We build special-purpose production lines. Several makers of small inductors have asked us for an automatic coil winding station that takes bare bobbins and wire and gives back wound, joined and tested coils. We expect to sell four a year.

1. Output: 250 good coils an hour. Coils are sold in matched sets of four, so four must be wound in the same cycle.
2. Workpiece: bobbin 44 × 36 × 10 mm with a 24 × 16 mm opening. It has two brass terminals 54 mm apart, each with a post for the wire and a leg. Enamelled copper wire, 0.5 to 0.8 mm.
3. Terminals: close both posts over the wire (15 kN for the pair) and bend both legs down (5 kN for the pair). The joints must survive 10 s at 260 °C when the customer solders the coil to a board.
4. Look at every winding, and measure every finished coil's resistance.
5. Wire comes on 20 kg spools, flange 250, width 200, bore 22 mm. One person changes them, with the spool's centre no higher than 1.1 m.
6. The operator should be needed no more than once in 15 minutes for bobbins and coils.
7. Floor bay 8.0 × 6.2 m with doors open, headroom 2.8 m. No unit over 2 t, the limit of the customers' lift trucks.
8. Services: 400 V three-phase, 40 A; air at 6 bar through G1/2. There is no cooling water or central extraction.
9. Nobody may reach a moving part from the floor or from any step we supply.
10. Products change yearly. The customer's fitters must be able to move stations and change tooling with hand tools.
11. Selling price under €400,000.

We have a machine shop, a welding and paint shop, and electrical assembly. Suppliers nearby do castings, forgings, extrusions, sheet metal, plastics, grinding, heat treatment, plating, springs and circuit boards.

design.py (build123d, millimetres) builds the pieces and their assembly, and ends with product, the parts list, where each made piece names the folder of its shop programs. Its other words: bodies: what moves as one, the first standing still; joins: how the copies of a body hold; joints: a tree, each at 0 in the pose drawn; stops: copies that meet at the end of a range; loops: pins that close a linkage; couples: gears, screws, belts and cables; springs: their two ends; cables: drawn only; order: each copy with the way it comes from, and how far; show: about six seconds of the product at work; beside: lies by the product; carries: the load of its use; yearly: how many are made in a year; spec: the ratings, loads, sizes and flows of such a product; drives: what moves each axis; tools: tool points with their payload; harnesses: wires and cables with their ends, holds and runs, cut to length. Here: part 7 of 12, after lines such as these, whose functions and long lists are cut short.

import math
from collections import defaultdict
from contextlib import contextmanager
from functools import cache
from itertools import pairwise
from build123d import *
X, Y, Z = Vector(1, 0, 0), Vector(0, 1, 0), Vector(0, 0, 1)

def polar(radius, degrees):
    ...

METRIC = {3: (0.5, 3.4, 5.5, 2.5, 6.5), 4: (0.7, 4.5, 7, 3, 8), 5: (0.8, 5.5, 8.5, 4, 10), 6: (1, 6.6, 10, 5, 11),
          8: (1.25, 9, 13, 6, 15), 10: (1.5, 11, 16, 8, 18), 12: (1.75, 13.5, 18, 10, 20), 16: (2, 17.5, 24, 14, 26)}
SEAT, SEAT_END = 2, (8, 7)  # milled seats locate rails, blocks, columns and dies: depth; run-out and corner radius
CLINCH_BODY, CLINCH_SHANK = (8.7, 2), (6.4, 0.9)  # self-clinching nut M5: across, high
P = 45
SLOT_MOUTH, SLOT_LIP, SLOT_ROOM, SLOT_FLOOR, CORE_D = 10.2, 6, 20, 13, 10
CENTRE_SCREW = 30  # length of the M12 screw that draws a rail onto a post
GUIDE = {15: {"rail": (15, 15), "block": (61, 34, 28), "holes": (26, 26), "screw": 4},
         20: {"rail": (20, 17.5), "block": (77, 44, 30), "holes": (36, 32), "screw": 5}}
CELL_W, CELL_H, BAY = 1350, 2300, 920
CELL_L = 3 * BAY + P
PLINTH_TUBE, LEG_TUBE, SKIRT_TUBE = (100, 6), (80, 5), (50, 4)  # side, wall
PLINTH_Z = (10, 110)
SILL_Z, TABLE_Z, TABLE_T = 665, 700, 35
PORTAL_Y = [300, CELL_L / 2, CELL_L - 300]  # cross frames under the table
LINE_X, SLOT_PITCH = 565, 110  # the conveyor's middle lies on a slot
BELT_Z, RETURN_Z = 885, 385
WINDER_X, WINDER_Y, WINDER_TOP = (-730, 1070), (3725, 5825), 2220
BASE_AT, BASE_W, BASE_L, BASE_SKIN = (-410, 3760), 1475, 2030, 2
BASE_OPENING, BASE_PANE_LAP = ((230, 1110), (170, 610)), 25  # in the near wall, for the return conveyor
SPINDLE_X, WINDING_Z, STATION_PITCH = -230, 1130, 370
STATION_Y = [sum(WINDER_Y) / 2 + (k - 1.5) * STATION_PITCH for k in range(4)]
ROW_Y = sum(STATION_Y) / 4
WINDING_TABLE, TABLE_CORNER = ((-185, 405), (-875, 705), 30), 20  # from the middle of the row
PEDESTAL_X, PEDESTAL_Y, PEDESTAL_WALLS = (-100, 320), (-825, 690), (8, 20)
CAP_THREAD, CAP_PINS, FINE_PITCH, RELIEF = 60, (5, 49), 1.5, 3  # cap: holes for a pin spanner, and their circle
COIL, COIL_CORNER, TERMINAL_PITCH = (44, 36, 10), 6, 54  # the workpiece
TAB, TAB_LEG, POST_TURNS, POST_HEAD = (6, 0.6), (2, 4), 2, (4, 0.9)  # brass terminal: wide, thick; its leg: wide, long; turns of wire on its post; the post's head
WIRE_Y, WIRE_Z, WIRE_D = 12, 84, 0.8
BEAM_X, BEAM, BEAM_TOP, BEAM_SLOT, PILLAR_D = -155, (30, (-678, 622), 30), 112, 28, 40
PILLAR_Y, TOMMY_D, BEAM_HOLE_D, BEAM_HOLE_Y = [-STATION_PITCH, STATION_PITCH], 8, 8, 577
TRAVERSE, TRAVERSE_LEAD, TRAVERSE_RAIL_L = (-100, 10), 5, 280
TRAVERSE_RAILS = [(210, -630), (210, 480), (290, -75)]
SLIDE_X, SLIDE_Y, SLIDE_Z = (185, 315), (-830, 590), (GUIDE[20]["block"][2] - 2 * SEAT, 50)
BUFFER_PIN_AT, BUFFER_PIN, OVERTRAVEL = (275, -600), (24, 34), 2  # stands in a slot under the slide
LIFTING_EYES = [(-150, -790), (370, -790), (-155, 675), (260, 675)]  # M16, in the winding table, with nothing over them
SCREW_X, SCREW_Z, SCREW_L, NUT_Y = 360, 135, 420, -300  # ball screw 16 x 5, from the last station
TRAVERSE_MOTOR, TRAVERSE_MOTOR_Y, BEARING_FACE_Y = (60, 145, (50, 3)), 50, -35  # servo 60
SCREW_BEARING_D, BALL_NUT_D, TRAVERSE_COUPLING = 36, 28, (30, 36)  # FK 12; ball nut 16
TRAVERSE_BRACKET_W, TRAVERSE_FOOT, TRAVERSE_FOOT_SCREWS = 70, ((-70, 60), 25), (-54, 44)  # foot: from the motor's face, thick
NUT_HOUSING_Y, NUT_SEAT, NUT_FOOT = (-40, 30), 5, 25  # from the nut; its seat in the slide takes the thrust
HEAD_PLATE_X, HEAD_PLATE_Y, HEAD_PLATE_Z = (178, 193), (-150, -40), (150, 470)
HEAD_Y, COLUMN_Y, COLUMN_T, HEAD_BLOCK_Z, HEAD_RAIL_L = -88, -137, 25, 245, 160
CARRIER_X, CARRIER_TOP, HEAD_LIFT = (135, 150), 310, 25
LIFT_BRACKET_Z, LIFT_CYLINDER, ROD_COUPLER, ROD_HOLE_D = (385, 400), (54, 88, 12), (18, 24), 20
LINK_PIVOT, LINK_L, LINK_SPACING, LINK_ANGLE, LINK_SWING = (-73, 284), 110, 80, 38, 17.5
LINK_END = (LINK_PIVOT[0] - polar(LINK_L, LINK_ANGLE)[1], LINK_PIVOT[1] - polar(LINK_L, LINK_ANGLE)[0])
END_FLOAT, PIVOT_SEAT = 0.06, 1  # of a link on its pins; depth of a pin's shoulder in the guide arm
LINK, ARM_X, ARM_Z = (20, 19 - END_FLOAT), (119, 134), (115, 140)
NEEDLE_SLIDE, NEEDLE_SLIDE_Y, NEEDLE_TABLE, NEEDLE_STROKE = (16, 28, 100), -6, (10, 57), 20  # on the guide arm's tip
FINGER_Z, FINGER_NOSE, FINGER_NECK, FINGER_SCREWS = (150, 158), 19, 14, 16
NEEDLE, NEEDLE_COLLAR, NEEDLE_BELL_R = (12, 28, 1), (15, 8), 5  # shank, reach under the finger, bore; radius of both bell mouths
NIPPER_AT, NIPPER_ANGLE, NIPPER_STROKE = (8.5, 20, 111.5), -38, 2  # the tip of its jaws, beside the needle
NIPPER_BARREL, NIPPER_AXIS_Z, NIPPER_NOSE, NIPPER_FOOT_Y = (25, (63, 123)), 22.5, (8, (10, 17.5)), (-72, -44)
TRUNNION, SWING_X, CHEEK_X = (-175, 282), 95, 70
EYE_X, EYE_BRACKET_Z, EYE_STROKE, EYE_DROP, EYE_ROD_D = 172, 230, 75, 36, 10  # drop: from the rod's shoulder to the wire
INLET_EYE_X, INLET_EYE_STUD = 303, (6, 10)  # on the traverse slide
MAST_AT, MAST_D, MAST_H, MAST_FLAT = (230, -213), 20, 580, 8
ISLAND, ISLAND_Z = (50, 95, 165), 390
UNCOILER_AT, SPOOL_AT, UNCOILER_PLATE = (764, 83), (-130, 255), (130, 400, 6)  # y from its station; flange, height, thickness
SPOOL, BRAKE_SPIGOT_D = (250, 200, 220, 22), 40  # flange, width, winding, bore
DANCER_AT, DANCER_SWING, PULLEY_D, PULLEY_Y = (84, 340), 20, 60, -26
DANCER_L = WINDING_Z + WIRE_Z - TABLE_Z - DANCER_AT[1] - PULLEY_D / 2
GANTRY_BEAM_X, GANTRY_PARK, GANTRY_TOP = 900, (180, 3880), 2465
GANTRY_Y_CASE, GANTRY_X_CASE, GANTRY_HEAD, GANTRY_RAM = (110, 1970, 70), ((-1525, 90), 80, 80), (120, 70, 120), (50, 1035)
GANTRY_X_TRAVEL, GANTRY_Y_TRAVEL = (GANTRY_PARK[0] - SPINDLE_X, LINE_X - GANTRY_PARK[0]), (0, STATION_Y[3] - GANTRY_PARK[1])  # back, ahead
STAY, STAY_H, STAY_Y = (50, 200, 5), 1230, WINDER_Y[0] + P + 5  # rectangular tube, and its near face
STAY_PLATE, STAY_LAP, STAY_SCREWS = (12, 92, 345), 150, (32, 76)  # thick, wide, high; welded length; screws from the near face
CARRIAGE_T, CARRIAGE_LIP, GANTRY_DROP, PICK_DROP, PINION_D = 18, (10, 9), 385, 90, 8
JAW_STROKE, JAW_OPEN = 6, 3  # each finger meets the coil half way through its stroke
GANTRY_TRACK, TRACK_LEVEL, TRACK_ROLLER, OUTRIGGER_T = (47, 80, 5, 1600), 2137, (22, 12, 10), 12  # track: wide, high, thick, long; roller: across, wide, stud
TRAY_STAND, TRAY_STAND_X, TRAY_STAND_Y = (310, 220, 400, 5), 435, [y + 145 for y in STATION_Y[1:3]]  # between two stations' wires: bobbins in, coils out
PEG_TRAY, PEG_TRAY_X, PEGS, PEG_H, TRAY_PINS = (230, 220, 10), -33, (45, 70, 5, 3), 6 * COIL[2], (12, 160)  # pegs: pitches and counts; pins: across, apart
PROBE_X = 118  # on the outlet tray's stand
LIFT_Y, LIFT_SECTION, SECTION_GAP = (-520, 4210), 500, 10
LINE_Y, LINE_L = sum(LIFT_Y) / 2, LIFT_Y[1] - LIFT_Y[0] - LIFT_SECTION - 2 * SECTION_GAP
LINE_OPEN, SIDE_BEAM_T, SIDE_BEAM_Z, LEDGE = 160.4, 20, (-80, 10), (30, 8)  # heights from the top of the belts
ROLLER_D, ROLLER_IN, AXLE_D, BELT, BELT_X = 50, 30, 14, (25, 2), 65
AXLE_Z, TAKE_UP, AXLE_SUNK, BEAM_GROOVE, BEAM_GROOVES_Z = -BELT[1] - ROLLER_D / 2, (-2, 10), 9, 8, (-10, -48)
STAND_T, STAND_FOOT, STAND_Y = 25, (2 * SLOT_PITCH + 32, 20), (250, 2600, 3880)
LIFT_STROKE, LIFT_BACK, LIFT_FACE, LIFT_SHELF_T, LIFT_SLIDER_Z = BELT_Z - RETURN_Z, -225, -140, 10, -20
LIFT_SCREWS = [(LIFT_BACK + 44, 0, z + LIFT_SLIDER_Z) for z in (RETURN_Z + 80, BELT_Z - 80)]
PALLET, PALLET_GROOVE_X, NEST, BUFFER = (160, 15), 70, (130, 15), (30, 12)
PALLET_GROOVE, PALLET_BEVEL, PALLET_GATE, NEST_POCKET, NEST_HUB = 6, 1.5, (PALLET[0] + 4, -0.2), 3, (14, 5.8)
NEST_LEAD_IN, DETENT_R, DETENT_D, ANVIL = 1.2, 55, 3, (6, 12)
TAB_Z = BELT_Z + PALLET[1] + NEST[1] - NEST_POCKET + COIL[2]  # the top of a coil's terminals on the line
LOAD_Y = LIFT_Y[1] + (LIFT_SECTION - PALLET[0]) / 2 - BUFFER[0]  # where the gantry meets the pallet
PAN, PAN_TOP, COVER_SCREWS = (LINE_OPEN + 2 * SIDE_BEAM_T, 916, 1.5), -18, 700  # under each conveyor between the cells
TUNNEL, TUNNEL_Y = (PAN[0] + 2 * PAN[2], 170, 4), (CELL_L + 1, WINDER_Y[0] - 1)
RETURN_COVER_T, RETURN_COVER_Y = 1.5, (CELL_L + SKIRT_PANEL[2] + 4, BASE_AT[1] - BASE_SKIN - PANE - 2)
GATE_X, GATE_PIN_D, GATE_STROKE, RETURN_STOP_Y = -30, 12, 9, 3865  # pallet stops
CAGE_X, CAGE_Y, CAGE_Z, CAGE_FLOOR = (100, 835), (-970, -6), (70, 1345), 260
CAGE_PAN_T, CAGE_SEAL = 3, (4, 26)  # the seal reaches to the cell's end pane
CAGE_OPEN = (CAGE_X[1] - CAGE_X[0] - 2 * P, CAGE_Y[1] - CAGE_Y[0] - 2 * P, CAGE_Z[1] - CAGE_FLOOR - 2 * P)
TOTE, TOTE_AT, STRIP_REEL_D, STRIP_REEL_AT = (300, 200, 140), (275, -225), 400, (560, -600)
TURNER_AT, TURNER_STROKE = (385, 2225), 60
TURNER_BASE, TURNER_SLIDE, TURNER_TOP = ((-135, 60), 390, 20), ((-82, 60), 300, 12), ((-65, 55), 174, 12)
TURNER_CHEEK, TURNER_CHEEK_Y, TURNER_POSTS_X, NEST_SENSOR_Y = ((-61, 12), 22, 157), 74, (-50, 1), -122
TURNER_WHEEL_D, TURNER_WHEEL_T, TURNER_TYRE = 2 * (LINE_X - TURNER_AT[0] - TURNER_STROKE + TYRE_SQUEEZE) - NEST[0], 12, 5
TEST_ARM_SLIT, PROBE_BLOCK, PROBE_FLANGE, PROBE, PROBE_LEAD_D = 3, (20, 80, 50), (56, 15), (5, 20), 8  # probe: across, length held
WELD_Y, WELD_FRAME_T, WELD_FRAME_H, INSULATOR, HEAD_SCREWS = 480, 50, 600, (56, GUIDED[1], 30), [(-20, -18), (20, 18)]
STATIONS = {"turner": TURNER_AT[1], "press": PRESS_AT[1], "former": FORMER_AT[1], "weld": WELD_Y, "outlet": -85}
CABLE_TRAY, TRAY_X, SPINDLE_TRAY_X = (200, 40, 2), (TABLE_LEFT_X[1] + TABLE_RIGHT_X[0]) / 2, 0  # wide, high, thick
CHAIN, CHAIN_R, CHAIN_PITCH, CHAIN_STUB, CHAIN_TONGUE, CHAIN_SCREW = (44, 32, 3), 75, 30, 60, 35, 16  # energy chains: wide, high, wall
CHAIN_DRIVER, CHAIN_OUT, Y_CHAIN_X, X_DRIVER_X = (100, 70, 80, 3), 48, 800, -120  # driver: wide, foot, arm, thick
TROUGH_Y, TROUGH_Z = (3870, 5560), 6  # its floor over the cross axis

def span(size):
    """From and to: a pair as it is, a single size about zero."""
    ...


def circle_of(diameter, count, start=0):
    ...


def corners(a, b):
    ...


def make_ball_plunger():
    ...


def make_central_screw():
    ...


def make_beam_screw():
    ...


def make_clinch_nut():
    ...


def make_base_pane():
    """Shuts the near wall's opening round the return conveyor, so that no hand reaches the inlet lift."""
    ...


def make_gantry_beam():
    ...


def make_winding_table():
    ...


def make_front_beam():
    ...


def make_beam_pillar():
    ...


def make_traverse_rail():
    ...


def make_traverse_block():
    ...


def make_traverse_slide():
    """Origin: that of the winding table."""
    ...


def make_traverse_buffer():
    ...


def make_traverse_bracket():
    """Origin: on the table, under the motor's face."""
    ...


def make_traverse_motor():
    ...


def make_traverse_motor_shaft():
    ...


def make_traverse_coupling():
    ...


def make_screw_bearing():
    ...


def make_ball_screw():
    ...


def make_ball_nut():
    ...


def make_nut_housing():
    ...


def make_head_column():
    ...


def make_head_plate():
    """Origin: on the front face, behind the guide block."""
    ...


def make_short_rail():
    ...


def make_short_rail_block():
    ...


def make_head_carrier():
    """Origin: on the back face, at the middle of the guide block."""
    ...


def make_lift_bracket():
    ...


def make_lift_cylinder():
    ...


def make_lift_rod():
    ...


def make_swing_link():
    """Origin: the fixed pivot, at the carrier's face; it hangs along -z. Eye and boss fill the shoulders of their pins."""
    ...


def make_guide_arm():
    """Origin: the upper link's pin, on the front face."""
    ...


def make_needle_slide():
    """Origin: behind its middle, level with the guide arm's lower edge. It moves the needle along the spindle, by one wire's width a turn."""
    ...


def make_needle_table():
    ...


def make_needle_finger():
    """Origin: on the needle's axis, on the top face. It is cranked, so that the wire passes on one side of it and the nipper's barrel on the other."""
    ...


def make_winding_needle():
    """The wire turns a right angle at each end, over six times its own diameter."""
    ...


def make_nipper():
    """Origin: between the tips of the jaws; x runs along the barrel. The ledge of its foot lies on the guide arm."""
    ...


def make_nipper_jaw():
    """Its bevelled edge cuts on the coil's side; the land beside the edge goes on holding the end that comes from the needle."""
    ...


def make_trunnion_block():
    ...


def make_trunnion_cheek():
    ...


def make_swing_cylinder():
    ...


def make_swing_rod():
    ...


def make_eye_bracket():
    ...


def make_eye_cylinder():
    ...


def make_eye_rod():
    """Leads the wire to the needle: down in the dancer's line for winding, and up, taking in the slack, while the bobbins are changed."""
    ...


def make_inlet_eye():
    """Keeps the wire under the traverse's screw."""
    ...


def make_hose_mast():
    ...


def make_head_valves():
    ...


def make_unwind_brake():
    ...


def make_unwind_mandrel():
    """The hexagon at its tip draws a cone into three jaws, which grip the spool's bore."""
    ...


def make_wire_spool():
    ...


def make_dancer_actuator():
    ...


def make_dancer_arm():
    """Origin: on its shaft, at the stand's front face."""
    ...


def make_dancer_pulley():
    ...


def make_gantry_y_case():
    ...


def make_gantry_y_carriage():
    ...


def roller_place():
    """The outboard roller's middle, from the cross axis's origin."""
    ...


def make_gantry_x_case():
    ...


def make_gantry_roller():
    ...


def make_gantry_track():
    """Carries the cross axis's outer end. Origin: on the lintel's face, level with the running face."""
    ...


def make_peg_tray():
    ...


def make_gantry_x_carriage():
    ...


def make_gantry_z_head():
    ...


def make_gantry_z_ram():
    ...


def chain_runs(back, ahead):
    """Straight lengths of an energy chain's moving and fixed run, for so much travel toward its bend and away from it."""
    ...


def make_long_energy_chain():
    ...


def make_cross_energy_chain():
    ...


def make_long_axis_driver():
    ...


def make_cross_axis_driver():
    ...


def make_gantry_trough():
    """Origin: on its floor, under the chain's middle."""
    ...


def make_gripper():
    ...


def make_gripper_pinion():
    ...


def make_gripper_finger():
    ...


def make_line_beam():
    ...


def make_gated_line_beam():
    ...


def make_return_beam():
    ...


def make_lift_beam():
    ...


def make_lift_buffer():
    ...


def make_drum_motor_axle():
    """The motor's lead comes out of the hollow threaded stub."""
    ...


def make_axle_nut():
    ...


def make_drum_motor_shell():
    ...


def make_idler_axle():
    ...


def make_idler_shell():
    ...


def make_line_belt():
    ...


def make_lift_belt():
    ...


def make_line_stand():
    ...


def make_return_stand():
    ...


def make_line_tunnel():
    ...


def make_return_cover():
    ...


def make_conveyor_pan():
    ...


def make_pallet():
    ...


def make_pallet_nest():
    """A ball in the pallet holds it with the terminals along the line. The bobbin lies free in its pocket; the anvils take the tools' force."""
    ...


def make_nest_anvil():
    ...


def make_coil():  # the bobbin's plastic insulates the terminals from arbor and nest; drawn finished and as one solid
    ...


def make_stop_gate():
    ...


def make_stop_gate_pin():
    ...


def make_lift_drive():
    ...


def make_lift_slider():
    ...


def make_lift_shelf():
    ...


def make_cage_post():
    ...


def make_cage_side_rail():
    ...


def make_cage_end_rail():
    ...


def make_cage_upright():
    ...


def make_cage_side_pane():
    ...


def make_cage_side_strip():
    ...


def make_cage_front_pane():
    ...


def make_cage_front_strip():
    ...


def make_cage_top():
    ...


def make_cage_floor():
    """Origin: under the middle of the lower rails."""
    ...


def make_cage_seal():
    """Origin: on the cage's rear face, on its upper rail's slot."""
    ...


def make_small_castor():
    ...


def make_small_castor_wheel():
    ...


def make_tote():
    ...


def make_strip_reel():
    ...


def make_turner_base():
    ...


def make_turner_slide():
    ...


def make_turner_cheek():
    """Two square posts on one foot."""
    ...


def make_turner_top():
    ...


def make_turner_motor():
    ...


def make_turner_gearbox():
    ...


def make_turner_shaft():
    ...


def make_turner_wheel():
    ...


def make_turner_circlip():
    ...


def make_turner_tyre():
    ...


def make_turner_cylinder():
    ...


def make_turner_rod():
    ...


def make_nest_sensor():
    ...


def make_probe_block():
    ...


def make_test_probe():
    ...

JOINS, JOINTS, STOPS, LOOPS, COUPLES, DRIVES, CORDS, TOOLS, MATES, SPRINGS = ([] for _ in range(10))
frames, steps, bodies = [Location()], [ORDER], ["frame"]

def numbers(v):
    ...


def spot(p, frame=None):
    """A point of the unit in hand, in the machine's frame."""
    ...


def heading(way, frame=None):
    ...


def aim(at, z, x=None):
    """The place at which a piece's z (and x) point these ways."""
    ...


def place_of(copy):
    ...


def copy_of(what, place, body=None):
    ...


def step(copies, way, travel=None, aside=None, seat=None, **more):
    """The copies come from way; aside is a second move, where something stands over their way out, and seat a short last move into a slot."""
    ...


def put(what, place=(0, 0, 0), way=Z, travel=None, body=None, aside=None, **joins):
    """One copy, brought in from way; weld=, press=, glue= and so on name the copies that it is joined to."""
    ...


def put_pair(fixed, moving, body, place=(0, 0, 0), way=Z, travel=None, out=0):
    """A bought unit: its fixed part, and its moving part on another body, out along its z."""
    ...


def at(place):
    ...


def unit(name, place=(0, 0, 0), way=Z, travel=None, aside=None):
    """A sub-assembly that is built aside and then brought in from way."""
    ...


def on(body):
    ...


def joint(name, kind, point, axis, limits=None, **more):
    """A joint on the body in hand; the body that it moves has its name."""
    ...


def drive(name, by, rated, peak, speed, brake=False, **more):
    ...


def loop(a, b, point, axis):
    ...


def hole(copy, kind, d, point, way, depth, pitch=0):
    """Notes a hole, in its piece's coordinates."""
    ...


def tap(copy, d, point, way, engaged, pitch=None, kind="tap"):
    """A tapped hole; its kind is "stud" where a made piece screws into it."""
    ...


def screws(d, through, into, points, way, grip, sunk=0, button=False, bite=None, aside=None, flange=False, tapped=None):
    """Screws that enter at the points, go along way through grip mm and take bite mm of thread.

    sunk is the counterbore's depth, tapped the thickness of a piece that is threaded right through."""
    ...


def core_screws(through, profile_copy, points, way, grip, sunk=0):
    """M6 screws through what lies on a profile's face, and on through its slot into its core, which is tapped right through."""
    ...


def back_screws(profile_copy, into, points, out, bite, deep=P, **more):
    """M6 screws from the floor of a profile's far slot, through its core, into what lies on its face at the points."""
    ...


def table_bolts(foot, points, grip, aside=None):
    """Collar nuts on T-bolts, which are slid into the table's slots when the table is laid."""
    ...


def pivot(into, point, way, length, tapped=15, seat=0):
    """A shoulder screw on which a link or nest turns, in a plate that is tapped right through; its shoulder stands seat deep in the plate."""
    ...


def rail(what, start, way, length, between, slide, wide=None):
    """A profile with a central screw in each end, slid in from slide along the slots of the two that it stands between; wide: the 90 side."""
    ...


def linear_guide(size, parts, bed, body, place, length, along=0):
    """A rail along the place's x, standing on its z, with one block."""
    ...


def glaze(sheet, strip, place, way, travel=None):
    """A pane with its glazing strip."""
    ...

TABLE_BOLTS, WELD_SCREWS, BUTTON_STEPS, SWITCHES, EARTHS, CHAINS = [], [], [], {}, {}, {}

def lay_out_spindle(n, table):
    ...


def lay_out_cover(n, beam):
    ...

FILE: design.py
def lay_out_needle(n, arm):
    """The nipper holds the wire's end while spindle and traverse lead the needle round the first post. The slide then lays the layers,
    the needle wraps the second post, and the nipper cuts the wire there and keeps the new end."""
    t, finger_t, table_x = ARM_X[1] - ARM_X[0], FINGER_Z[1] - FINGER_Z[0], ARM_X[0] - NEEDLE_SLIDE[0] - NEEDLE_TABLE[0] / 2
    with at(Pos(*NIPPER_AT) * Rot(0, 0, NIPPER_ANGLE)):
        cut = joint(f"head {n} nipper", "slide", (0, 0, sum(NIPPER_NOSE[1]) / 2), -X, (0, NIPPER_STROKE))
        nipper = put_pair(make_nipper, make_nipper_jaw, cut, way=-X)
    fixing = Vector(ARM_X[1], sum(NIPPER_FOOT_Y) / 2, ARM_Z[1] - 9)
    screws(6, arm, None, [fixing], -X, t)
    tap(nipper[0], 6, fixing - X * (t - 0.1), -X, 13)
    drive(cut, nipper, 430, 430, 50)
    lay = joint(f"head {n} needle", "slide", (table_x, NEEDLE_SLIDE_Y, FINGER_Z[1]), -Z, (0, NEEDLE_STROKE))
    slide = put_pair(make_needle_slide, make_needle_table, lay, (ARM_X[0], NEEDLE_SLIDE_Y, ARM_Z[0]), Y)
    screws(5, arm, slide[0], [(ARM_X[1], NEEDLE_SLIDE_Y + v, ARM_Z[1] - 9) for v in span(13)], -X, t, 3)
    drive(lay, slide, 60, 60, 100)
    with on(lay):
        with unit(f"needle {n}", (0, WIRE_Y, FINGER_Z[1]), -X):
            finger = put(make_needle_finger)
            needle = put(make_winding_needle, glue=finger)
        screws(4, finger, slide[1], [(table_x, NEEDLE_SLIDE_Y + v, FINGER_Z[0]) for v in span(FINGER_SCREWS)], Z, finger_t, bite=8)
    TOOLS.append({"on": needle, "at": spot((0, WIRE_Y, FINGER_Z[0] - NEEDLE[1])), "payload_kg": 2})


def lay_out_head(n, slide):
    def on_plane(x, point, drop=0):
        return Vector(x, point[0], point[1] - drop)

    top, middle = SLIDE_Z[1], sum(CARRIER_X) / 2
    lift = joint(f"head {n} lift", "slide", (CARRIER_X[1], HEAD_Y, HEAD_BLOCK_Z), -Z, (0, HEAD_LIFT))
    eye = joint(f"head {n} eye", "slide", (EYE_X, WIRE_Y, EYE_BRACKET_Z), -Z, (0, EYE_STROKE))
    push = (on_plane(0, LINK_END) - on_plane(0, TRUNNION)).normalized()
    with on(lift):
        upper = joint(f"head {n} swing", "hinge", on_plane(ARM_X[0], LINK_PIVOT), -X, (0, LINK_SWING))
        lower = joint(f"head {n} lower link", "hinge", on_plane(ARM_X[0], LINK_PIVOT, LINK_SPACING), -X)
        barrel = joint(f"head {n} barrel", "hinge", on_plane(SWING_X, TRUNNION), -X)
    with on(upper):
        arm = joint(f"head {n} arm", "hinge", on_plane(ARM_X[0], LINK_END), X)
    with on(barrel):
        rod = joint(f"head {n} rod", "slide", on_plane(SWING_X, TRUNNION), -push)
    loop(lower, arm, on_plane(ARM_X[0] - 9, LINK_END, LINK_SPACING), X)
    loop(rod, arm, on_plane(SWING_X, LINK_END), X)
    with unit(f"head {n}"):
        column = put(make_head_column, (HEAD_PLATE_X[1], COLUMN_Y, top))
        plate = put(make_head_plate, (HEAD_PLATE_X[0], HEAD_Y, HEAD_BLOCK_Z), -X)
        screws(8, plate, column, [(HEAD_PLATE_X[0], COLUMN_Y, z) for z in (175, 305)], X, HEAD_PLATE_X[1] - HEAD_PLATE_X[0], 9)
        runner = linear_guide(15, (make_short_rail, make_short_rail_block), plate, lift, aim((HEAD_PLATE_X[0], HEAD_Y, HEAD_BLOCK_Z), -X, Z), HEAD_RAIL_L)
        with on(lift):
            carrier = put(make_head_carrier, (CARRIER_X[1], HEAD_Y, HEAD_BLOCK_Z), -X)
            screws(4, carrier, runner, [(CARRIER_X[0], HEAD_Y + v, HEAD_BLOCK_Z + w) for v, w in corners(*GUIDE[15]["holes"])], X, CARRIER_X[1] - CARRIER_X[0], 5)
        bracket = put(make_lift_bracket, (middle, HEAD_Y, LIFT_BRACKET_Z[1]), -X)
        screws(6, plate, bracket, [(HEAD_PLATE_X[1], HEAD_Y + v, sum(LIFT_BRACKET_Z) / 2) for v in span(20)], -X, HEAD_PLATE_X[1] - HEAD_PLATE_X[0])
        cylinder = put_pair(make_lift_cylinder, make_lift_rod, lift, aim((middle, HEAD_Y, LIFT_BRACKET_Z[1]), -Z), out=LIFT_BRACKET_Z[1] - CARRIER_TOP, travel=130)
        tap(carrier, 8, (middle, HEAD_Y, CARRIER_TOP), -Z, 12)
        screws(6, bracket, cylinder[0], [(middle + v, HEAD_Y + v, LIFT_BRACKET_Z[0]) for v in span(38)], Z, LIFT_BRACKET_Z[1] - LIFT_BRACKET_Z[0])
        drive(lift, cylinder, 680, 750, 100, True)
        for body, drop in ((upper, 0), (lower, LINK_SPACING)):
            put(make_swing_link, Pos(on_plane(CARRIER_X[0], LINK_PIVOT, drop)) * Rot(-LINK_ANGLE, 0, 0), -X, body=body)
            with on(lift):
                pivot(carrier, on_plane(CARRIER_X[0], LINK_PIVOT, drop), X, 35)
        with on(arm):
            coupler = put(make_guide_arm, on_plane(ARM_X[0], LINK_END), -Y, 20)
            pivot(coupler, on_plane(ARM_X[0], LINK_END, LINK_SPACING), X, 20, seat=PIVOT_SEAT)
            lay_out_needle(n, coupler)
        with unit(f"swing cylinder {n}", way=-X), on(barrel):
            put(make_trunnion_block, aim(on_plane(SWING_X, TRUNNION), push, X))
            cylinder = put_pair(make_swing_cylinder, make_swing_rod, rod, aim(on_plane(SWING_X, TRUNNION), push, X), -push, 130, math.dist(LINK_END, TRUNNION))
        drive(upper, cylinder, 14, 16, 90)
        with on(arm):
            pivot(coupler, on_plane(ARM_X[0], LINK_END), X, 30, seat=PIVOT_SEAT)
        with on(lift):
            cheek = put(make_trunnion_cheek, on_plane(CHEEK_X, TRUNNION), -X)
            screws(6, cheek, carrier, [(CHEEK_X, TRUNNION[0] - 37, TRUNNION[1] + w) for w in span(17)], X, CARRIER_X[0] - CHEEK_X, 35)
        holder = put(make_eye_bracket, (EYE_X, WIRE_Y, EYE_BRACKET_Z), Y)
        screws(5, holder, plate, [(HEAD_PLATE_X[1] + 12, HEAD_PLATE_Y[1] - v, EYE_BRACKET_Z - 10) for v in (8, 22)], -X, 12)
        cylinder = put_pair(make_eye_cylinder, make_eye_rod, eye, aim((EYE_X, WIRE_Y, EYE_BRACKET_Z), -Z), out=EYE_BRACKET_Z - WIRE_Z - EYE_STROKE - EYE_DROP)
        drive(eye, cylinder, 245, 245, 400)
    screws(8, column, slide, [(HEAD_PLATE_X[1] + u, COLUMN_Y, top + 20) for u in (80, 104)], -Z, SEAT + 20)
    put(make_inlet_eye, (INLET_EYE_X, WIRE_Y, top), travel=20)
    tap(slide, INLET_EYE_STUD[0], (INLET_EYE_X, WIRE_Y, top), -Z, INLET_EYE_STUD[1])
    mast = put(make_hose_mast, (*MAST_AT, top))
    tap(slide, 12, (*MAST_AT, top), -Z, top - SLIDE_Z[0], kind="stud")
    with at((MAST_AT[0] + MAST_FLAT, MAST_AT[1], ISLAND_Z)):
        valves = put(make_head_valves, way=X)
        screws(5, valves, mast, [(ISLAND[0], 0, w) for w in span(ISLAND[2] - 25)], -X, ISLAND[0], 20)


def lay_out_traverse(table):
    traverse = joint("traverse", "slide", (*TRAVERSE_RAILS[0], SLIDE_Z[0]), Y, TRAVERSE)
    runners = [linear_guide(20, (make_traverse_rail, make_traverse_block), table, traverse, aim((*p, -SEAT), Z, Y), TRAVERSE_RAIL_L) for p in TRAVERSE_RAILS]
    put(make_traverse_buffer, (*BUFFER_PIN_AT, 0))
    tap(table, 12, (*BUFFER_PIN_AT, 0), -Z, WINDING_TABLE[2])
    with on(traverse):
        slide = put(make_traverse_slide)
        for runner, (x, y) in zip(runners, TRAVERSE_RAILS):
            screws(5, slide, runner, [(x + u, y + v, SLIDE_Z[1]) for v, u in corners(*GUIDE[20]["holes"])], -Z, SLIDE_Z[1] - SLIDE_Z[0] - SEAT, 9)
    with at((SCREW_X, STATION_Y[3] - ROW_Y, SCREW_Z)):
        screw = joint("traverse screw", "hinge", (0, BEARING_FACE_Y, 0), Y)
        with unit("traverse drive"):
            bracket = put(make_traverse_bracket, (0, TRAVERSE_MOTOR_Y, -SCREW_Z))
            with unit("ball screw", way=-Y):
                pair = [copy_of(make_ball_screw, aim((0, BEARING_FACE_Y - 10, 0), -Y), screw), copy_of(make_ball_nut, aim((0, NUT_Y + 30, 0), Y), traverse)]
                bearing = copy_of(make_screw_bearing, aim((0, BEARING_FACE_Y, 0), -Y))
                step(pair + [bearing], None)
            screws(4, bearing, bracket, [(u, BEARING_FACE_Y - 10, w) for u, w in circle_of(44, 4, 45)], Y, 10)
            coupling = put(make_traverse_coupling, aim((0, TRAVERSE_MOTOR_Y - 14 - TRAVERSE_COUPLING[1] / 2, 0), -Y), Y, body=screw, clamp=pair[0])
            motor = put_pair(make_traverse_motor, make_traverse_motor_shaft, screw, aim((0, TRAVERSE_MOTOR_Y, 0), -Y, Z), Y)
            JOINS.append([coupling, motor[1], "clamp"])
            for u, w in circle_of(70, 4, 45):
                screws(5, motor[0], bracket, [(u, TRAVERSE_MOTOR_Y + 8, w)], -Y, 8, bite=10)
            with on(traverse):
                housing = put(make_nut_housing, (0, NUT_Y, 0), -Y, 220)
                screws(5, pair[1], housing, [(u, NUT_Y + 40, w) for u, w in circle_of(38, 4, 45)], -Y, 10)
        screws(10, bracket, table, [(0, TRAVERSE_MOTOR_Y + v, TRAVERSE_FOOT[1] - SCREW_Z) for v in TRAVERSE_FOOT_SCREWS], -Z, TRAVERSE_FOOT[1])
        with on(traverse):
            screws(10, housing, slide, [(-95, NUT_Y + sum(NUT_HOUSING_Y) / 2 + v, SLIDE_Z[1] - NUT_SEAT + NUT_FOOT - SCREW_Z) for v in span(46)], -Z, NUT_FOOT)
        MATES.append([bracket, "servo 60 input", spot((0, TRAVERSE_MOTOR_Y, 0)), heading(Y)])
    COUPLES.append({"follows": screw, "drive": traverse, "ratio": -360 / TRAVERSE_LEAD, "between": pair, "unit": True})
    drive(traverse, motor, 1450, 4300, 250)
    return traverse, slide


def lay_out_winding_row(gables):
    with unit("winding row", (SPINDLE_X, ROW_Y, WINDING_Z), travel=400):
        table = put(make_winding_table)
        for p in LIFTING_EYES:
            tap(table, 16, (*p, 0), -Z, WINDING_TABLE[2])
        for n, y in enumerate(STATION_Y, 1):
            with at((0, y - ROW_Y, 0)):
                lay_out_spindle(n, table)
        pillars = [put(make_beam_pillar, (BEAM_X, y, 0)) for y in PILLAR_Y]
        beam = put(make_front_beam, (BEAM_X, 0, BEAM_TOP))
        for pillar, y in zip(pillars, PILLAR_Y):
            tap(table, 16, (BEAM_X, y, 0), -Z, WINDING_TABLE[2], kind="stud")
            put(make_beam_screw, (BEAM_X, y, BEAM_TOP))
            tap(pillar, 12, (BEAM_X, y, BEAM_TOP - BEAM[2]), -Z, 22.5)
        traverse, slide = lay_out_traverse(table)
        for n, y in enumerate(STATION_Y, 1):
            with at((0, y - ROW_Y, 0)):
                lay_out_cover(n, beam)
                with on(traverse):
                    lay_out_head(n, slide)
    with at((SPINDLE_X, ROW_Y, WINDING_Z)):
        for gable, y in zip(gables, (PEDESTAL_Y[0] + PEDESTAL_WALLS[1] / 2, PEDESTAL_Y[1] - PEDESTAL_WALLS[1] / 2)):
            screws(10, table, gable, [(x, y, 0) for x in (PEDESTAL_X[0] + 25, PEDESTAL_X[1] - 160)], -Z, WINDING_TABLE[2], 11, bite=20)


def lay_out_uncoiler(n, stand):
    t, (u, w), (y, z) = UNCOILER_PLATE[2], DANCER_AT, SPOOL_AT
    with at(place_of(stand)):
        reel = joint(f"reel {n}", "hinge", (0, y, z), X)
        dancer = joint(f"dancer {n}", "hinge", (u, t, w), -Y, span(2 * DANCER_SWING))
        brake = put_pair(make_unwind_brake, make_unwind_mandrel, reel, aim((0, y, z), X), -X, 240)
        screws(6, brake[0], stand, [(-8, y + a, z + b) for a, b in circle_of(114, 2, 90)], X, 8, button=True, bite=6, aside=X * -240)
        actuator = put(make_dancer_actuator, aim((u, t, w), -Y), Y, 30)
        tap(stand, 20, (u, t, w), -Y, t, FINE_PITCH)
        with on(dancer):
            pulley = joint(f"pulley {n}", "hinge", (u, PULLEY_Y, w + DANCER_L), -Y)
            arm = copy_of(make_dancer_arm, (u, 0, w))
            step([arm, copy_of(make_dancer_pulley, aim((u, PULLEY_Y, w + DANCER_L), Y), pulley)], -Y, 40)
        drive(dancer, [actuator, arm], 4, 4, 180)
        put(make_wire_spool, aim((14, y, z), X), X, 230, reel, clamp=brake[1])
        way = [("frame", spot((u + PULLEY_D / 2, y + SPOOL[2] / 2, z)), Z), (dancer, spot((u + PULLEY_D / 2, PULLEY_Y, w + DANCER_L)), Z),
               (dancer, spot((u, PULLEY_Y, w + DANCER_L + PULLEY_D / 2)), -X)]
    with at((SPINDLE_X, STATION_Y[n - 1], WINDING_Z)):  # through the eyes and down the needle to the nipper's jaws
        inlet, needle = FINGER_Z[1] + NEEDLE_COLLAR[1], f"head {n} needle"
        way += [("traverse", spot((INLET_EYE_X, WIRE_Y, WIRE_Z)), -X), (f"head {n} eye", spot((EYE_X, WIRE_Y, WIRE_Z + EYE_STROKE)), -X),
                (needle, spot((NEEDLE_COLLAR[0] / 2, WIRE_Y, inlet + WIRE_D / 2)), -X),
                (needle, spot((0, WIRE_Y, FINGER_Z[1] + 2)), -Z), (needle, spot((0, WIRE_Y, FINGER_Z[0] - NEEDLE[1])), -Z),
                (f"head {n} arm", spot(Vector(NIPPER_AT) + Z), Vector(*polar(1, NIPPER_ANGLE + 90)))]
    CORDS.append({"d": WIRE_D, "finish": "copper", "through": [[body, p, numbers(v)] for body, p, v in way]})


def lay_out_trays(stands):
    """The gantry takes bobbins from the first tray. It holds each finished coil's terminals on the two probes, and stacks it on the second."""
    for stand in stands:
        with at(place_of(stand) * Pos(PEG_TRAY_X, 0, 0)):
            put(make_peg_tray, rests=stand)
            for v in span(TRAY_PINS[1]):
                hole(stand, "clear", TRAY_PINS[0], (0, v, 0), -Z, TRAY_STAND[3] + 4)
    with at(place_of(stands[1]) * aim((PROBE_X, 0, 0), -Z)):
        holder = put(make_probe_block, way=-Z)
        screws(6, holder, stands[1], [(*p, -PROBE_FLANGE[1]) for p in HEAD_SCREWS], Z, PROBE_FLANGE[1], flange=True)
        for v in span(TERMINAL_PITCH):
            put(make_test_probe, (0, v, -PROBE_BLOCK[2]), -Z, 25, press=holder)


def lay_out_chain(axis, parts, travel, bed, carriage, side, raised):
    """An energy chain along x, whose moving end lies over the origin; its driver stands on this side of it."""
    (moving, fixed), t = chain_runs(*travel), CHAIN_DRIVER[3]
    chain = put(parts[0], (-moving, 0, raised))
    screws(5, chain, bed, [(fixed - moving - CHAIN_SCREW, 0, raised + CHAIN[2])], -Z, CHAIN[2], bite=5, flange=True)
    with on(axis):
        driver = put(parts[1], aim((0, side * CHAIN_OUT, 0), Z, Y * -side))
        screws(5, driver, carriage, [(u, side * (CHAIN_OUT + 45), t) for u in span(40)], -Z, t, button=True)
    CHAINS[axis] = (frames[-1], chain, driver, travel, raised)


def lay_out_gantry(heads):
    x, y = GANTRY_PARK
    under = WINDER_TOP - 2 * P
    plate = under - GANTRY_Y_CASE[2] - 1 - CARRIAGE_T  # underside of the long axis's carriage
    z, face = plate - GANTRY_X_CASE[2] / 2, y + GANTRY_HEAD[1] / 2
    row, foot = face + CARRIAGE_T + 1 + GANTRY_X_CASE[1] / 2, GANTRY_TOP - GANTRY_RAM[1]
    with at((WINDER_X[0] + P, row + GANTRY_Y_TRAVEL[1] / 2, 0)):
        track = put(make_gantry_track, (0, 0, TRACK_LEVEL), X)
        core_screws(track, "Visor lintel-1", [(GANTRY_TRACK[2], v, WINDER_TOP - P / 2) for v in span(0.6 * GANTRY_TRACK[3])], -X, GANTRY_TRACK[2])
    with unit("gantry", travel=1200):
        beam = put(make_gantry_beam, aim((GANTRY_BEAM_X, WINDER_Y[0] + P, under + P), Y, Z))
        along = joint("gantry y", "slide", (GANTRY_BEAM_X, row, plate), Y, (0, STATION_Y[3] - y))
        y_axis = [copy_of(make_gantry_y_case, (GANTRY_BEAM_X, ROW_Y, under)), copy_of(make_gantry_y_carriage, (GANTRY_BEAM_X, row, plate), along)]
        step(y_axis, -Z)
        screws(8, beam, y_axis[0], [(GANTRY_BEAM_X, ROW_Y + v, WINDER_TOP) for v in (-955, 0, 955)], -Z, 2 * P, SLOT_FLOOR)
        with on(along):
            across = joint("gantry x", "slide", (x, face, z), X, (SPINDLE_X - x, LINE_X - x))
            x_axis = [copy_of(make_gantry_x_case, (GANTRY_BEAM_X, row, z)), copy_of(make_gantry_x_carriage, (x, face, z), across)]
            outboard = Vector(GANTRY_BEAM_X, row, z) + roller_place()
            step(x_axis + [copy_of(make_gantry_roller, aim(outboard, X), joint("gantry roller", "hinge", outboard, X))], -Z)
            screws(8, x_axis[0], y_axis[1], [(GANTRY_BEAM_X + u, row, plate - GANTRY_X_CASE[2]) for u in span(90)], Z, GANTRY_X_CASE[2], 58)
        with on(across):
            down = joint("gantry z", "slide", (x, y, z), -Z, (0, GANTRY_DROP), after={"gantry x": LINE_X - x, "gantry y": LOAD_Y - y})
            z_axis = [copy_of(make_gantry_z_head, (x, y, z)), copy_of(make_gantry_z_ram, (x, y, foot), down)]
            step(z_axis, -Y)
            screws(8, z_axis[0], x_axis[1], [(x + u, face - GANTRY_HEAD[1], z + u / 2) for u in span(86)], Y, GANTRY_HEAD[1], 48)
        with on(down):
            case = copy_of(make_gripper, (x, y, foot))
            jaws = [joint("gripper", "slide", (x, y, foot - 59), -X, (0, JAW_STROKE)), joint("second finger", "slide", (x, y, foot - 59), X)]
            fingers = [copy_of(make_gripper_finger, Pos(x, y, foot) * Rot(0, 0, 180 * k), jaw) for k, jaw in enumerate(jaws)]
            turn = joint("gripper pinion", "hinge", (x, y, foot - 48), Z)
            pinion = copy_of(make_gripper_pinion, (x, y, foot), turn)
            step([case, pinion] + fingers, -Z)
            screws(5, case, z_axis[1], [(x, y + v, foot - 65) for v in span(29)], Z, 65, 35)
        with unit("chain trough", (Y_CHAIN_X, 0, plate + TROUGH_Z), -X):
            trough, anchor = put(make_gantry_trough, (0, sum(TROUGH_Y) / 2, 0)), (0, row + GANTRY_Y_TRAVEL[1] / 2 - CHAIN_SCREW, -CABLE_TRAY[2])
            hole(trough, "clear", CLINCH_SHANK[0], anchor, Z, CABLE_TRAY[2])
            put(make_clinch_nut, aim(anchor, -Z), -Z, press=trough)
        wall = GANTRY_BEAM_X - GANTRY_Y_CASE[0] / 2 - CABLE_TRAY[2]
        screws(5, trough, y_axis[0], [(wall, v, plate + TROUGH_Z + 48) for v in (TROUGH_Y[0] + 300, TROUGH_Y[1] - 300)], X, CABLE_TRAY[2], button=True)
        with at(aim((Y_CHAIN_X, row, plate), Z, Y)):
            lay_out_chain("gantry y", (make_long_energy_chain, make_long_axis_driver), GANTRY_Y_TRAVEL, None, x_axis[0], 1, TROUGH_Z)
        with at((x + X_DRIVER_X, row, plate)), on(along):
            lay_out_chain("gantry x", (make_cross_energy_chain, make_cross_axis_driver), GANTRY_X_TRAVEL, x_axis[0], z_axis[0], -1, 0)
    for head, v, way in zip(heads, WINDER_Y, (Y, -Y)):
        screws(12, head, beam, [(GANTRY_BEAM_X, v, under + P + w) for w in span(P)], way, P, SLOT_FLOOR, bite=22)
    stay_x = GANTRY_BEAM_X + GANTRY_Y_CASE[0] / 2 + STAY_PLATE[0]
    screws(8, "Stay plate-1", y_axis[0], [(stay_x, STAY_Y + v, under - GANTRY_Y_CASE[2] / 2) for v in STAY_SCREWS], -X, STAY_PLATE[0], bite=20)
    drive(along, y_axis, 450, 1300, 1500)
    drive(across, x_axis, 300, 900, 1200)
    drive(down, z_axis, 190, 560, 900, True)
    drive(jaws[0], [case, fingers[0]], 100, 100, 60)
    COUPLES.append({"follows": turn, "drive": jaws[0], "ratio": math.degrees(2 / PINION_D), "between": [pinion, fingers[0]], "unit": True})
    COUPLES.append({"follows": jaws[1], "drive": turn, "ratio": math.radians(PINION_D / 2), "between": [fingers[1], pinion], "unit": True})
    TOOLS.append({"on": case, "at": (x, y, foot - 125), "payload_kg": 1})

def conveyor(name, beams, belt_piece, length):
    """A twin-belt section along y, from the middle of the top of its belts."""
    z, ends = AXLE_Z, span(length - 2 * ROLLER_IN)
    sides = [put(beams[0], Pos(-LINE_OPEN / 2, 0, 0) * Rot(0, 0, 180))]
    drums = [joint(f"{name} {part}", "hinge", (0, y, z), X) for part, y in zip(("drum", "idler"), ends)]
    rollers = [put_pair(*parts, drum, aim((0, y, z), X), X) for parts, drum, y in
               zip(((make_drum_motor_axle, make_drum_motor_shell), (make_idler_axle, make_idler_shell)), drums, ends)]
    belts = [put(belt_piece, (x, 0, z), X, 180) for x in span(2 * BELT_X)]
    sides.append(put(beams[1], (LINE_OPEN / 2, 0, 0), X))
    put(make_axle_nut, aim((-LINE_OPEN / 2 - SIDE_BEAM_T, ends[0], z), -X), -X, 15)
    screws(8, [], rollers[0][0], [(LINE_OPEN / 2 + SIDE_BEAM_T, ends[0], z)], -X, SIDE_BEAM_T, AXLE_SUNK)
    COUPLES.extend({"follows": drums[1], "drive": drums[0], "between": [rollers[1][1], rollers[0][1]], "belt": one} for one in belts)
    drive(drums[0], rollers[0], 3, 6, 570)
    return sides


def stop_gate(name, side, y, raised):
    pin = joint(name, "slide", (GATE_X, y, 0), Z, (-raised, GATE_STROKE - raised))
    gate = put_pair(make_stop_gate, make_stop_gate_pin, pin, (GATE_X, y, 0), X, 40, raised)
    screws(8, side, gate[0], [(-LINE_OPEN / 2 - SIDE_BEAM_T, y, -29)], X, SIDE_BEAM_T, 9)
    drive(name, gate, 150, 180, 100)


def past_legs(y):
    """What stands under a cross frame of the bed comes in beside its legs."""
    return Y * -120 if y in PORTAL_Y else None


def fix_conveyor(sides, stand, y, level):
    for side, way in zip(sides, (X, -X)):
        screws(6, side, stand, [Vector(LINE_X, y, level + SIDE_BEAM_Z[0] + 11) - way * (LINE_OPEN / 2 + SIDE_BEAM_T)], way, SIDE_BEAM_T, 7, aside=past_legs(y))


def cover_conveyor(sides, level, what, ends, t):
    """Guards a conveyor between the two cells, from above and from below."""
    with at((LINE_X, sum(ends) / 2, level)):
        sheets = [put(make_conveyor_pan, way=-Z, travel=80, aside=X * -CELL_W), put(what, aside=X * CELL_W)]
        for side, way in zip(sides, (X, -X)):
            points = [Vector(0, v, -30) - way * (TUNNEL[0] / 2 + t) for v in span(COVER_SCREWS)]
            screws(6, sheets, side, points, way, t + PAN[2], bite=SIDE_BEAM_T - 1, flange=True, tapped=SIDE_BEAM_T)


def lay_out_lines(deck, return_seats):
    upper, foot = [], span(2 * SLOT_PITCH)
    for y in STAND_Y:
        upper.append(put(make_line_stand, (LINE_X, y, BELT_Z + SIDE_BEAM_Z[0])))
        if y < CELL_L:
            table_bolts(upper[-1], [(LINE_X + u, y) for u in foot], STAND_FOOT[1], Y * 100)
        else:
            screws(8, [], deck, [(LINE_X + u, y, TABLE_Z + STAND_FOOT[1]) for u in foot], -Z, STAND_FOOT[1], bite=6, flange=True)  # their play lines up the two cells
    places, lower = (PORTAL_Y[0], BASE_AT[1] + PLINTH_TUBE[0] / 2), []
    for seat, y in zip(return_seats, places):
        lower.append(put(make_return_stand, (LINE_X, y, RETURN_Z + SIDE_BEAM_Z[0]), Z, 80, aside=past_legs(y)))
        screws(8, lower[-1], seat, [(LINE_X + u, y, PLINTH_Z[1] + STAND_FOOT[1]) for u in foot], -Z, STAND_FOOT[1], bite=6, aside=Vector(0, -120, 150), flange=True)
    put(make_base_pane, (BASE_AT[0] + sum(BASE_OPENING[0]) / 2, BASE_AT[1] - BASE_SKIN, sum(BASE_OPENING[1]) / 2), -Y, glue="Base near wall-1")
    for name, beams, level, stands, ys in (("return", (make_return_beam,) * 2, RETURN_Z, lower, places), ("line", (make_line_beam, make_gated_line_beam), BELT_Z, upper, STAND_Y)):
        with unit(f"{name} conveyor", (LINE_X, LINE_Y, level), -Y, LINE_L):
            sides = conveyor(name, beams, make_line_belt, LINE_L)
            for station, y in STATIONS.items() if level == BELT_Z else ():
                stop_gate(f"{station} stop", sides[0], y - LINE_Y - (PALLET[0] + GATE_PIN_D) / 2, GATE_STROKE * (station == "outlet"))
            if level == RETURN_Z:  # holds pallets back until the inlet lift is down
                with at(Pos(0, RETURN_STOP_Y - LINE_Y, 0) * Rot(0, 0, 180)):
                    stop_gate("return stop", sides[1], 0, GATE_STROKE)
        for stand, y in zip(stands, ys):
            fix_conveyor(sides, stand, y, level)
        cover_conveyor(sides, level, *((make_line_tunnel, TUNNEL_Y, TUNNEL[2]) if level == BELT_Z else (make_return_cover, RETURN_COVER_Y, RETURN_COVER_T)))


def pallet(name, place, way=Z, travel=None):
    with unit(name, place, way, travel):
        plate = put(make_pallet)
        ball = put(make_ball_plunger, (-DETENT_R, 0, PALLET[1] - 0.2), press=plate)
        with on(joint(f"{name} nest", "hinge", (0, 0, PALLET[1]), Z)):
            nest = put(make_pallet_nest, (0, 0, PALLET[1]))
            JOINTS[-1]["holds_by"] = [ball, nest]
            for v in span(TERMINAL_PITCH):
                put(make_nest_anvil, (0, v, TAB_Z - TAB[1] - BELT_Z), glue=nest)
        pivot(plate, (0, 0, PALLET[1]), -Z, 6)
        put(make_coil, (0, 0, PALLET[1] + NEST[1] - NEST_POCKET), body=f"{name} nest", rests=nest)


def lift_cylinder(name, level):
    """The origin is on the floor under the section's middle."""
    lift = joint(name, "slide", (LIFT_FACE, 0, level), Z, (RETURN_Z - level, BELT_Z - level))
    middle = (RETURN_Z + BELT_Z) / 2
    cylinder = put_pair(make_lift_drive, make_lift_slider, lift, (LIFT_BACK, 0, middle + LIFT_SLIDER_Z), X, 30, level - middle)
    drive(lift, cylinder, 430, 480, 400, True)
    return cylinder


def lift_carriage(name, level, slider, outward):
    with unit(f"{name} carriage", (0, 0, level)), on(name):
        sides = conveyor(name, (make_lift_beam,) * 2, make_lift_belt, LIFT_SECTION)
        shelf, end = put(make_lift_shelf, way=-Z), outward * (LIFT_SECTION - BUFFER[0]) / 2
        buffer = put(make_lift_buffer, (0, end, SIDE_BEAM_Z[1]))
        for side, u in zip(sides, span(LINE_OPEN + SIDE_BEAM_T)):
            screws(6, buffer, side, [(u, end, SIDE_BEAM_Z[1] + BUFFER[1])], -Z, BUFFER[1], flange=True)
            screws(8, shelf, side, [(u, 0, SIDE_BEAM_Z[0] - LIFT_SHELF_T)], Z, LIFT_SHELF_T)
    with on(name):
        screws(8, shelf, slider, [(LIFT_FACE + LIFT_SHELF_T, v, level + 25) for v in span(60)], -X, LIFT_SHELF_T)
    TOOLS.append({"on": shelf, "at": spot((0, 0, level)), "payload_kg": 10})


def lay_out_cage():
    xs, ys, zs = ((a + P / 2, b - P / 2) for a, b in (CAGE_X, CAGE_Y, (CAGE_FLOOR, CAGE_Z[1])))
    middle, upright_x = sum(zs) / 2, LINE_X + LIFT_BACK - P / 2

    def side_wall(x, posts):
        step(posts[:1], None)
        rail(make_cage_side_rail, (x, ys[0] + P / 2, zs[0]), Y, CAGE_OPEN[1], posts, -Z)
        step(posts[1:], Z)
        glaze(make_cage_side_pane, make_cage_side_strip, aim((x, sum(ys) / 2, middle), X, Y), Z)
        rail(make_cage_side_rail, (x, ys[0] + P / 2, zs[1]), Y, CAGE_OPEN[1], posts, Z)

    with unit("outlet lift", way=-Y, travel=400):
        posts = [[copy_of(make_cage_post, (x, y, CAGE_Z[0])) for y in ys] for x in xs]
        side_wall(xs[1], posts[1])
        ends = [[rail(make_cage_end_rail, (xs[0] + P / 2, y, z), X, CAGE_OPEN[0], [row[k] for row in posts], way) for k, y in enumerate(ys)] for z, way in zip(zs, (-Z, Z))]
        with unit("lift mast", way=-X):
            ties = [rail(make_cage_side_rail, (upright_x, ys[0] + P / 2, z), Y, CAGE_OPEN[1], pair, Z) for z, pair in zip(zs, ends)]
            upright = rail(make_cage_upright, (upright_x, LIFT_Y[0], zs[0] + P / 2), Z, CAGE_OPEN[2], ties, Y)
        with at((LINE_X, LIFT_Y[0], 0)):
            cylinder = lift_cylinder("outlet lift", RETURN_Z)
            screws(6, cylinder[0], upright, LIFT_SCREWS, -X, 44 + SLOT_FLOOR, 36, bite=P - 2 * SLOT_FLOOR, aside=X * 120)
            lift_carriage("outlet lift", RETURN_Z, cylinder[1], -1)
        glaze(make_cage_front_pane, make_cage_front_strip, aim((sum(xs) / 2, ys[0], middle), Y, X), -X)
        with unit("cage left wall"):
            side_wall(xs[0], posts[0])
        floor = put(make_cage_floor, (sum(xs) / 2, sum(ys) / 2, CAGE_FLOOR), -Z, 200)
        for end_rail, y, u in zip(ends[0], ys, (200, -200)):
            core_screws(floor, end_rail, [(sum(xs) / 2 + u, y, CAGE_FLOOR - CAGE_PAN_T)], Z, CAGE_PAN_T)
        put(make_cage_seal, (sum(xs) / 2, CAGE_Y[1], zs[1]), Y, snap=[row[1] for row in posts])
        for row, x in zip(posts, xs):
            for post, y in zip(row, ys):
                tap(post, 12, (x, y, CAGE_Z[0]), Z, 20)
                put_pair(make_small_castor, make_small_castor_wheel, None, Pos(x, y, CAGE_Z[0]) * Rot(0, 0, 90 if y == ys[1] else -90), -Z)
    for k, u in enumerate(span(LINE_OPEN + SIDE_BEAM_T), 1):  # docks the cage to the return conveyor
        hole(floor, "clear", METRIC[6][4], (LINE_X + u, ys[1], CAGE_FLOOR), -Z, CAGE_PAN_T)
        back_screws(ends[0][1], f"Return beam-{k}", [(LINE_X + u, ys[1], CAGE_FLOOR + P)], Z, 8)
    top = put(make_cage_top, (sum(xs) / 2, sum(ys) / 2, CAGE_Z[1]))
    for row, x in zip(posts, xs):
        for post, y in zip(row, ys):
            hole(top, "clear", METRIC[12][1], (x, y, CAGE_Z[1]), Z, SLOT_LIP)
            tap(post, 12, (x, y, CAGE_Z[1]), -Z, CENTRE_SCREW - SLOT_LIP)
            put(make_central_screw, (x, y, CAGE_Z[1] + SLOT_LIP))
    put(make_tote, (*TOTE_AT, CAGE_Z[1] + SLOT_LIP), rests=top)
    put(make_strip_reel, (*STRIP_REEL_AT, CAGE_Z[1] + SLOT_LIP), rests=top)


def lay_out_inlet_lift(post):
    with at((LINE_X, LIFT_Y[1], 0)):
        cylinder = lift_cylinder("inlet lift", BELT_Z)
        screws(6, cylinder[0], post, LIFT_SCREWS, -X, 44, 36, bite=17, aside=X * 120)
        lift_carriage("inlet lift", BELT_Z, cylinder[1], 1)


def lay_out_turner():
    base_t, slide_t, top_t = TURNER_BASE[2], TURNER_SLIDE[2], TURNER_TOP[2]
    low = base_t + GUIDE[15]["block"][2]
    high = low + slide_t + TURNER_CHEEK[2]
    with unit("turning unit", (*TURNER_AT, TABLE_Z)):
        base = put(make_turner_base)
        feed = joint("turner feed", "slide", (0, 0, low), X, (0, TURNER_STROKE))
        runner = linear_guide(15, (make_short_rail, make_short_rail_block), base, feed, (-8, 0, base_t), HEAD_RAIL_L, -20)
        with on(feed):
            turn = joint("turner", "hinge", (0, 0, high), Z)
            with unit("turner slide"):
                slide = put(make_turner_slide, (0, 0, low))
                put(make_nest_sensor, (0, NEST_SENSOR_Y, low + slide_t))
                tap(slide, 12, (0, NEST_SENSOR_Y, low + slide_t), -Z, slide_t)
                cheeks = [put(make_turner_cheek, (0, v, low + slide_t)) for v in span(2 * TURNER_CHEEK_Y)]
                for cheek, v in zip(cheeks, span(2 * TURNER_CHEEK_Y)):
                    screws(8, slide, cheek, [(sum(TURNER_CHEEK[0]) / 2, v, low)], Z, slide_t)
            screws(4, slide, runner, [(u - 28, v, low + slide_t) for u, v in corners(*GUIDE[15]["holes"])], -Z, slide_t, 5, bite=8)
            with unit("turner drive"):
                top = put(make_turner_top, (0, 0, high))
                motor = [copy_of(part, (0, 0, high + top_t), body) for part, body in ((make_turner_gearbox, feed), (make_turner_shaft, turn), (make_turner_motor, feed))]
                step(motor, Z)
                screws(5, top, motor[0], [(*p, high) for p in circle_of(62, 4, 45)], Z, top_t, 5, True)
                with on(turn):
                    under = high + top_t - 16 - TURNER_WHEEL_T
                    put(make_turner_wheel, (0, 0, under), -Z)
                    step([copy_of(make_turner_tyre, (0, 0, under + TURNER_WHEEL_T / 2))], -Z, 20)
                    put(make_turner_circlip, (0, 0, under), -Z, 10, snap=motor[1])
            for cheek, v in zip(cheeks, span(2 * TURNER_CHEEK_Y)):
                screws(8, top, cheek, [(u, v, high + top_t) for u in TURNER_POSTS_X], -Z, top_t, 7)
        nose = TURNER_SLIDE[0][0] - 10
        cylinder = put_pair(make_turner_cylinder, make_turner_rod, feed, aim((nose, 0, low + slide_t / 2), X, Z), -X, out=10)
        tap(slide, 8, (nose + 10, 0, low + slide_t / 2), X, 12)
        screws(5, cylinder[0], base, [(nose - 46 + 2 * v, v, base_t + 58) for v in span(32)], -Z, 58, 26)
    table_bolts(base, [(LINE_X - 2 * SLOT_PITCH, TURNER_AT[1] + v) for v in span(TURNER_BASE[1] - 40)], base_t)
    drive(feed, cylinder, 430, 480, 150)
    drive(turn, motor[:2], 11, 30, 1800)
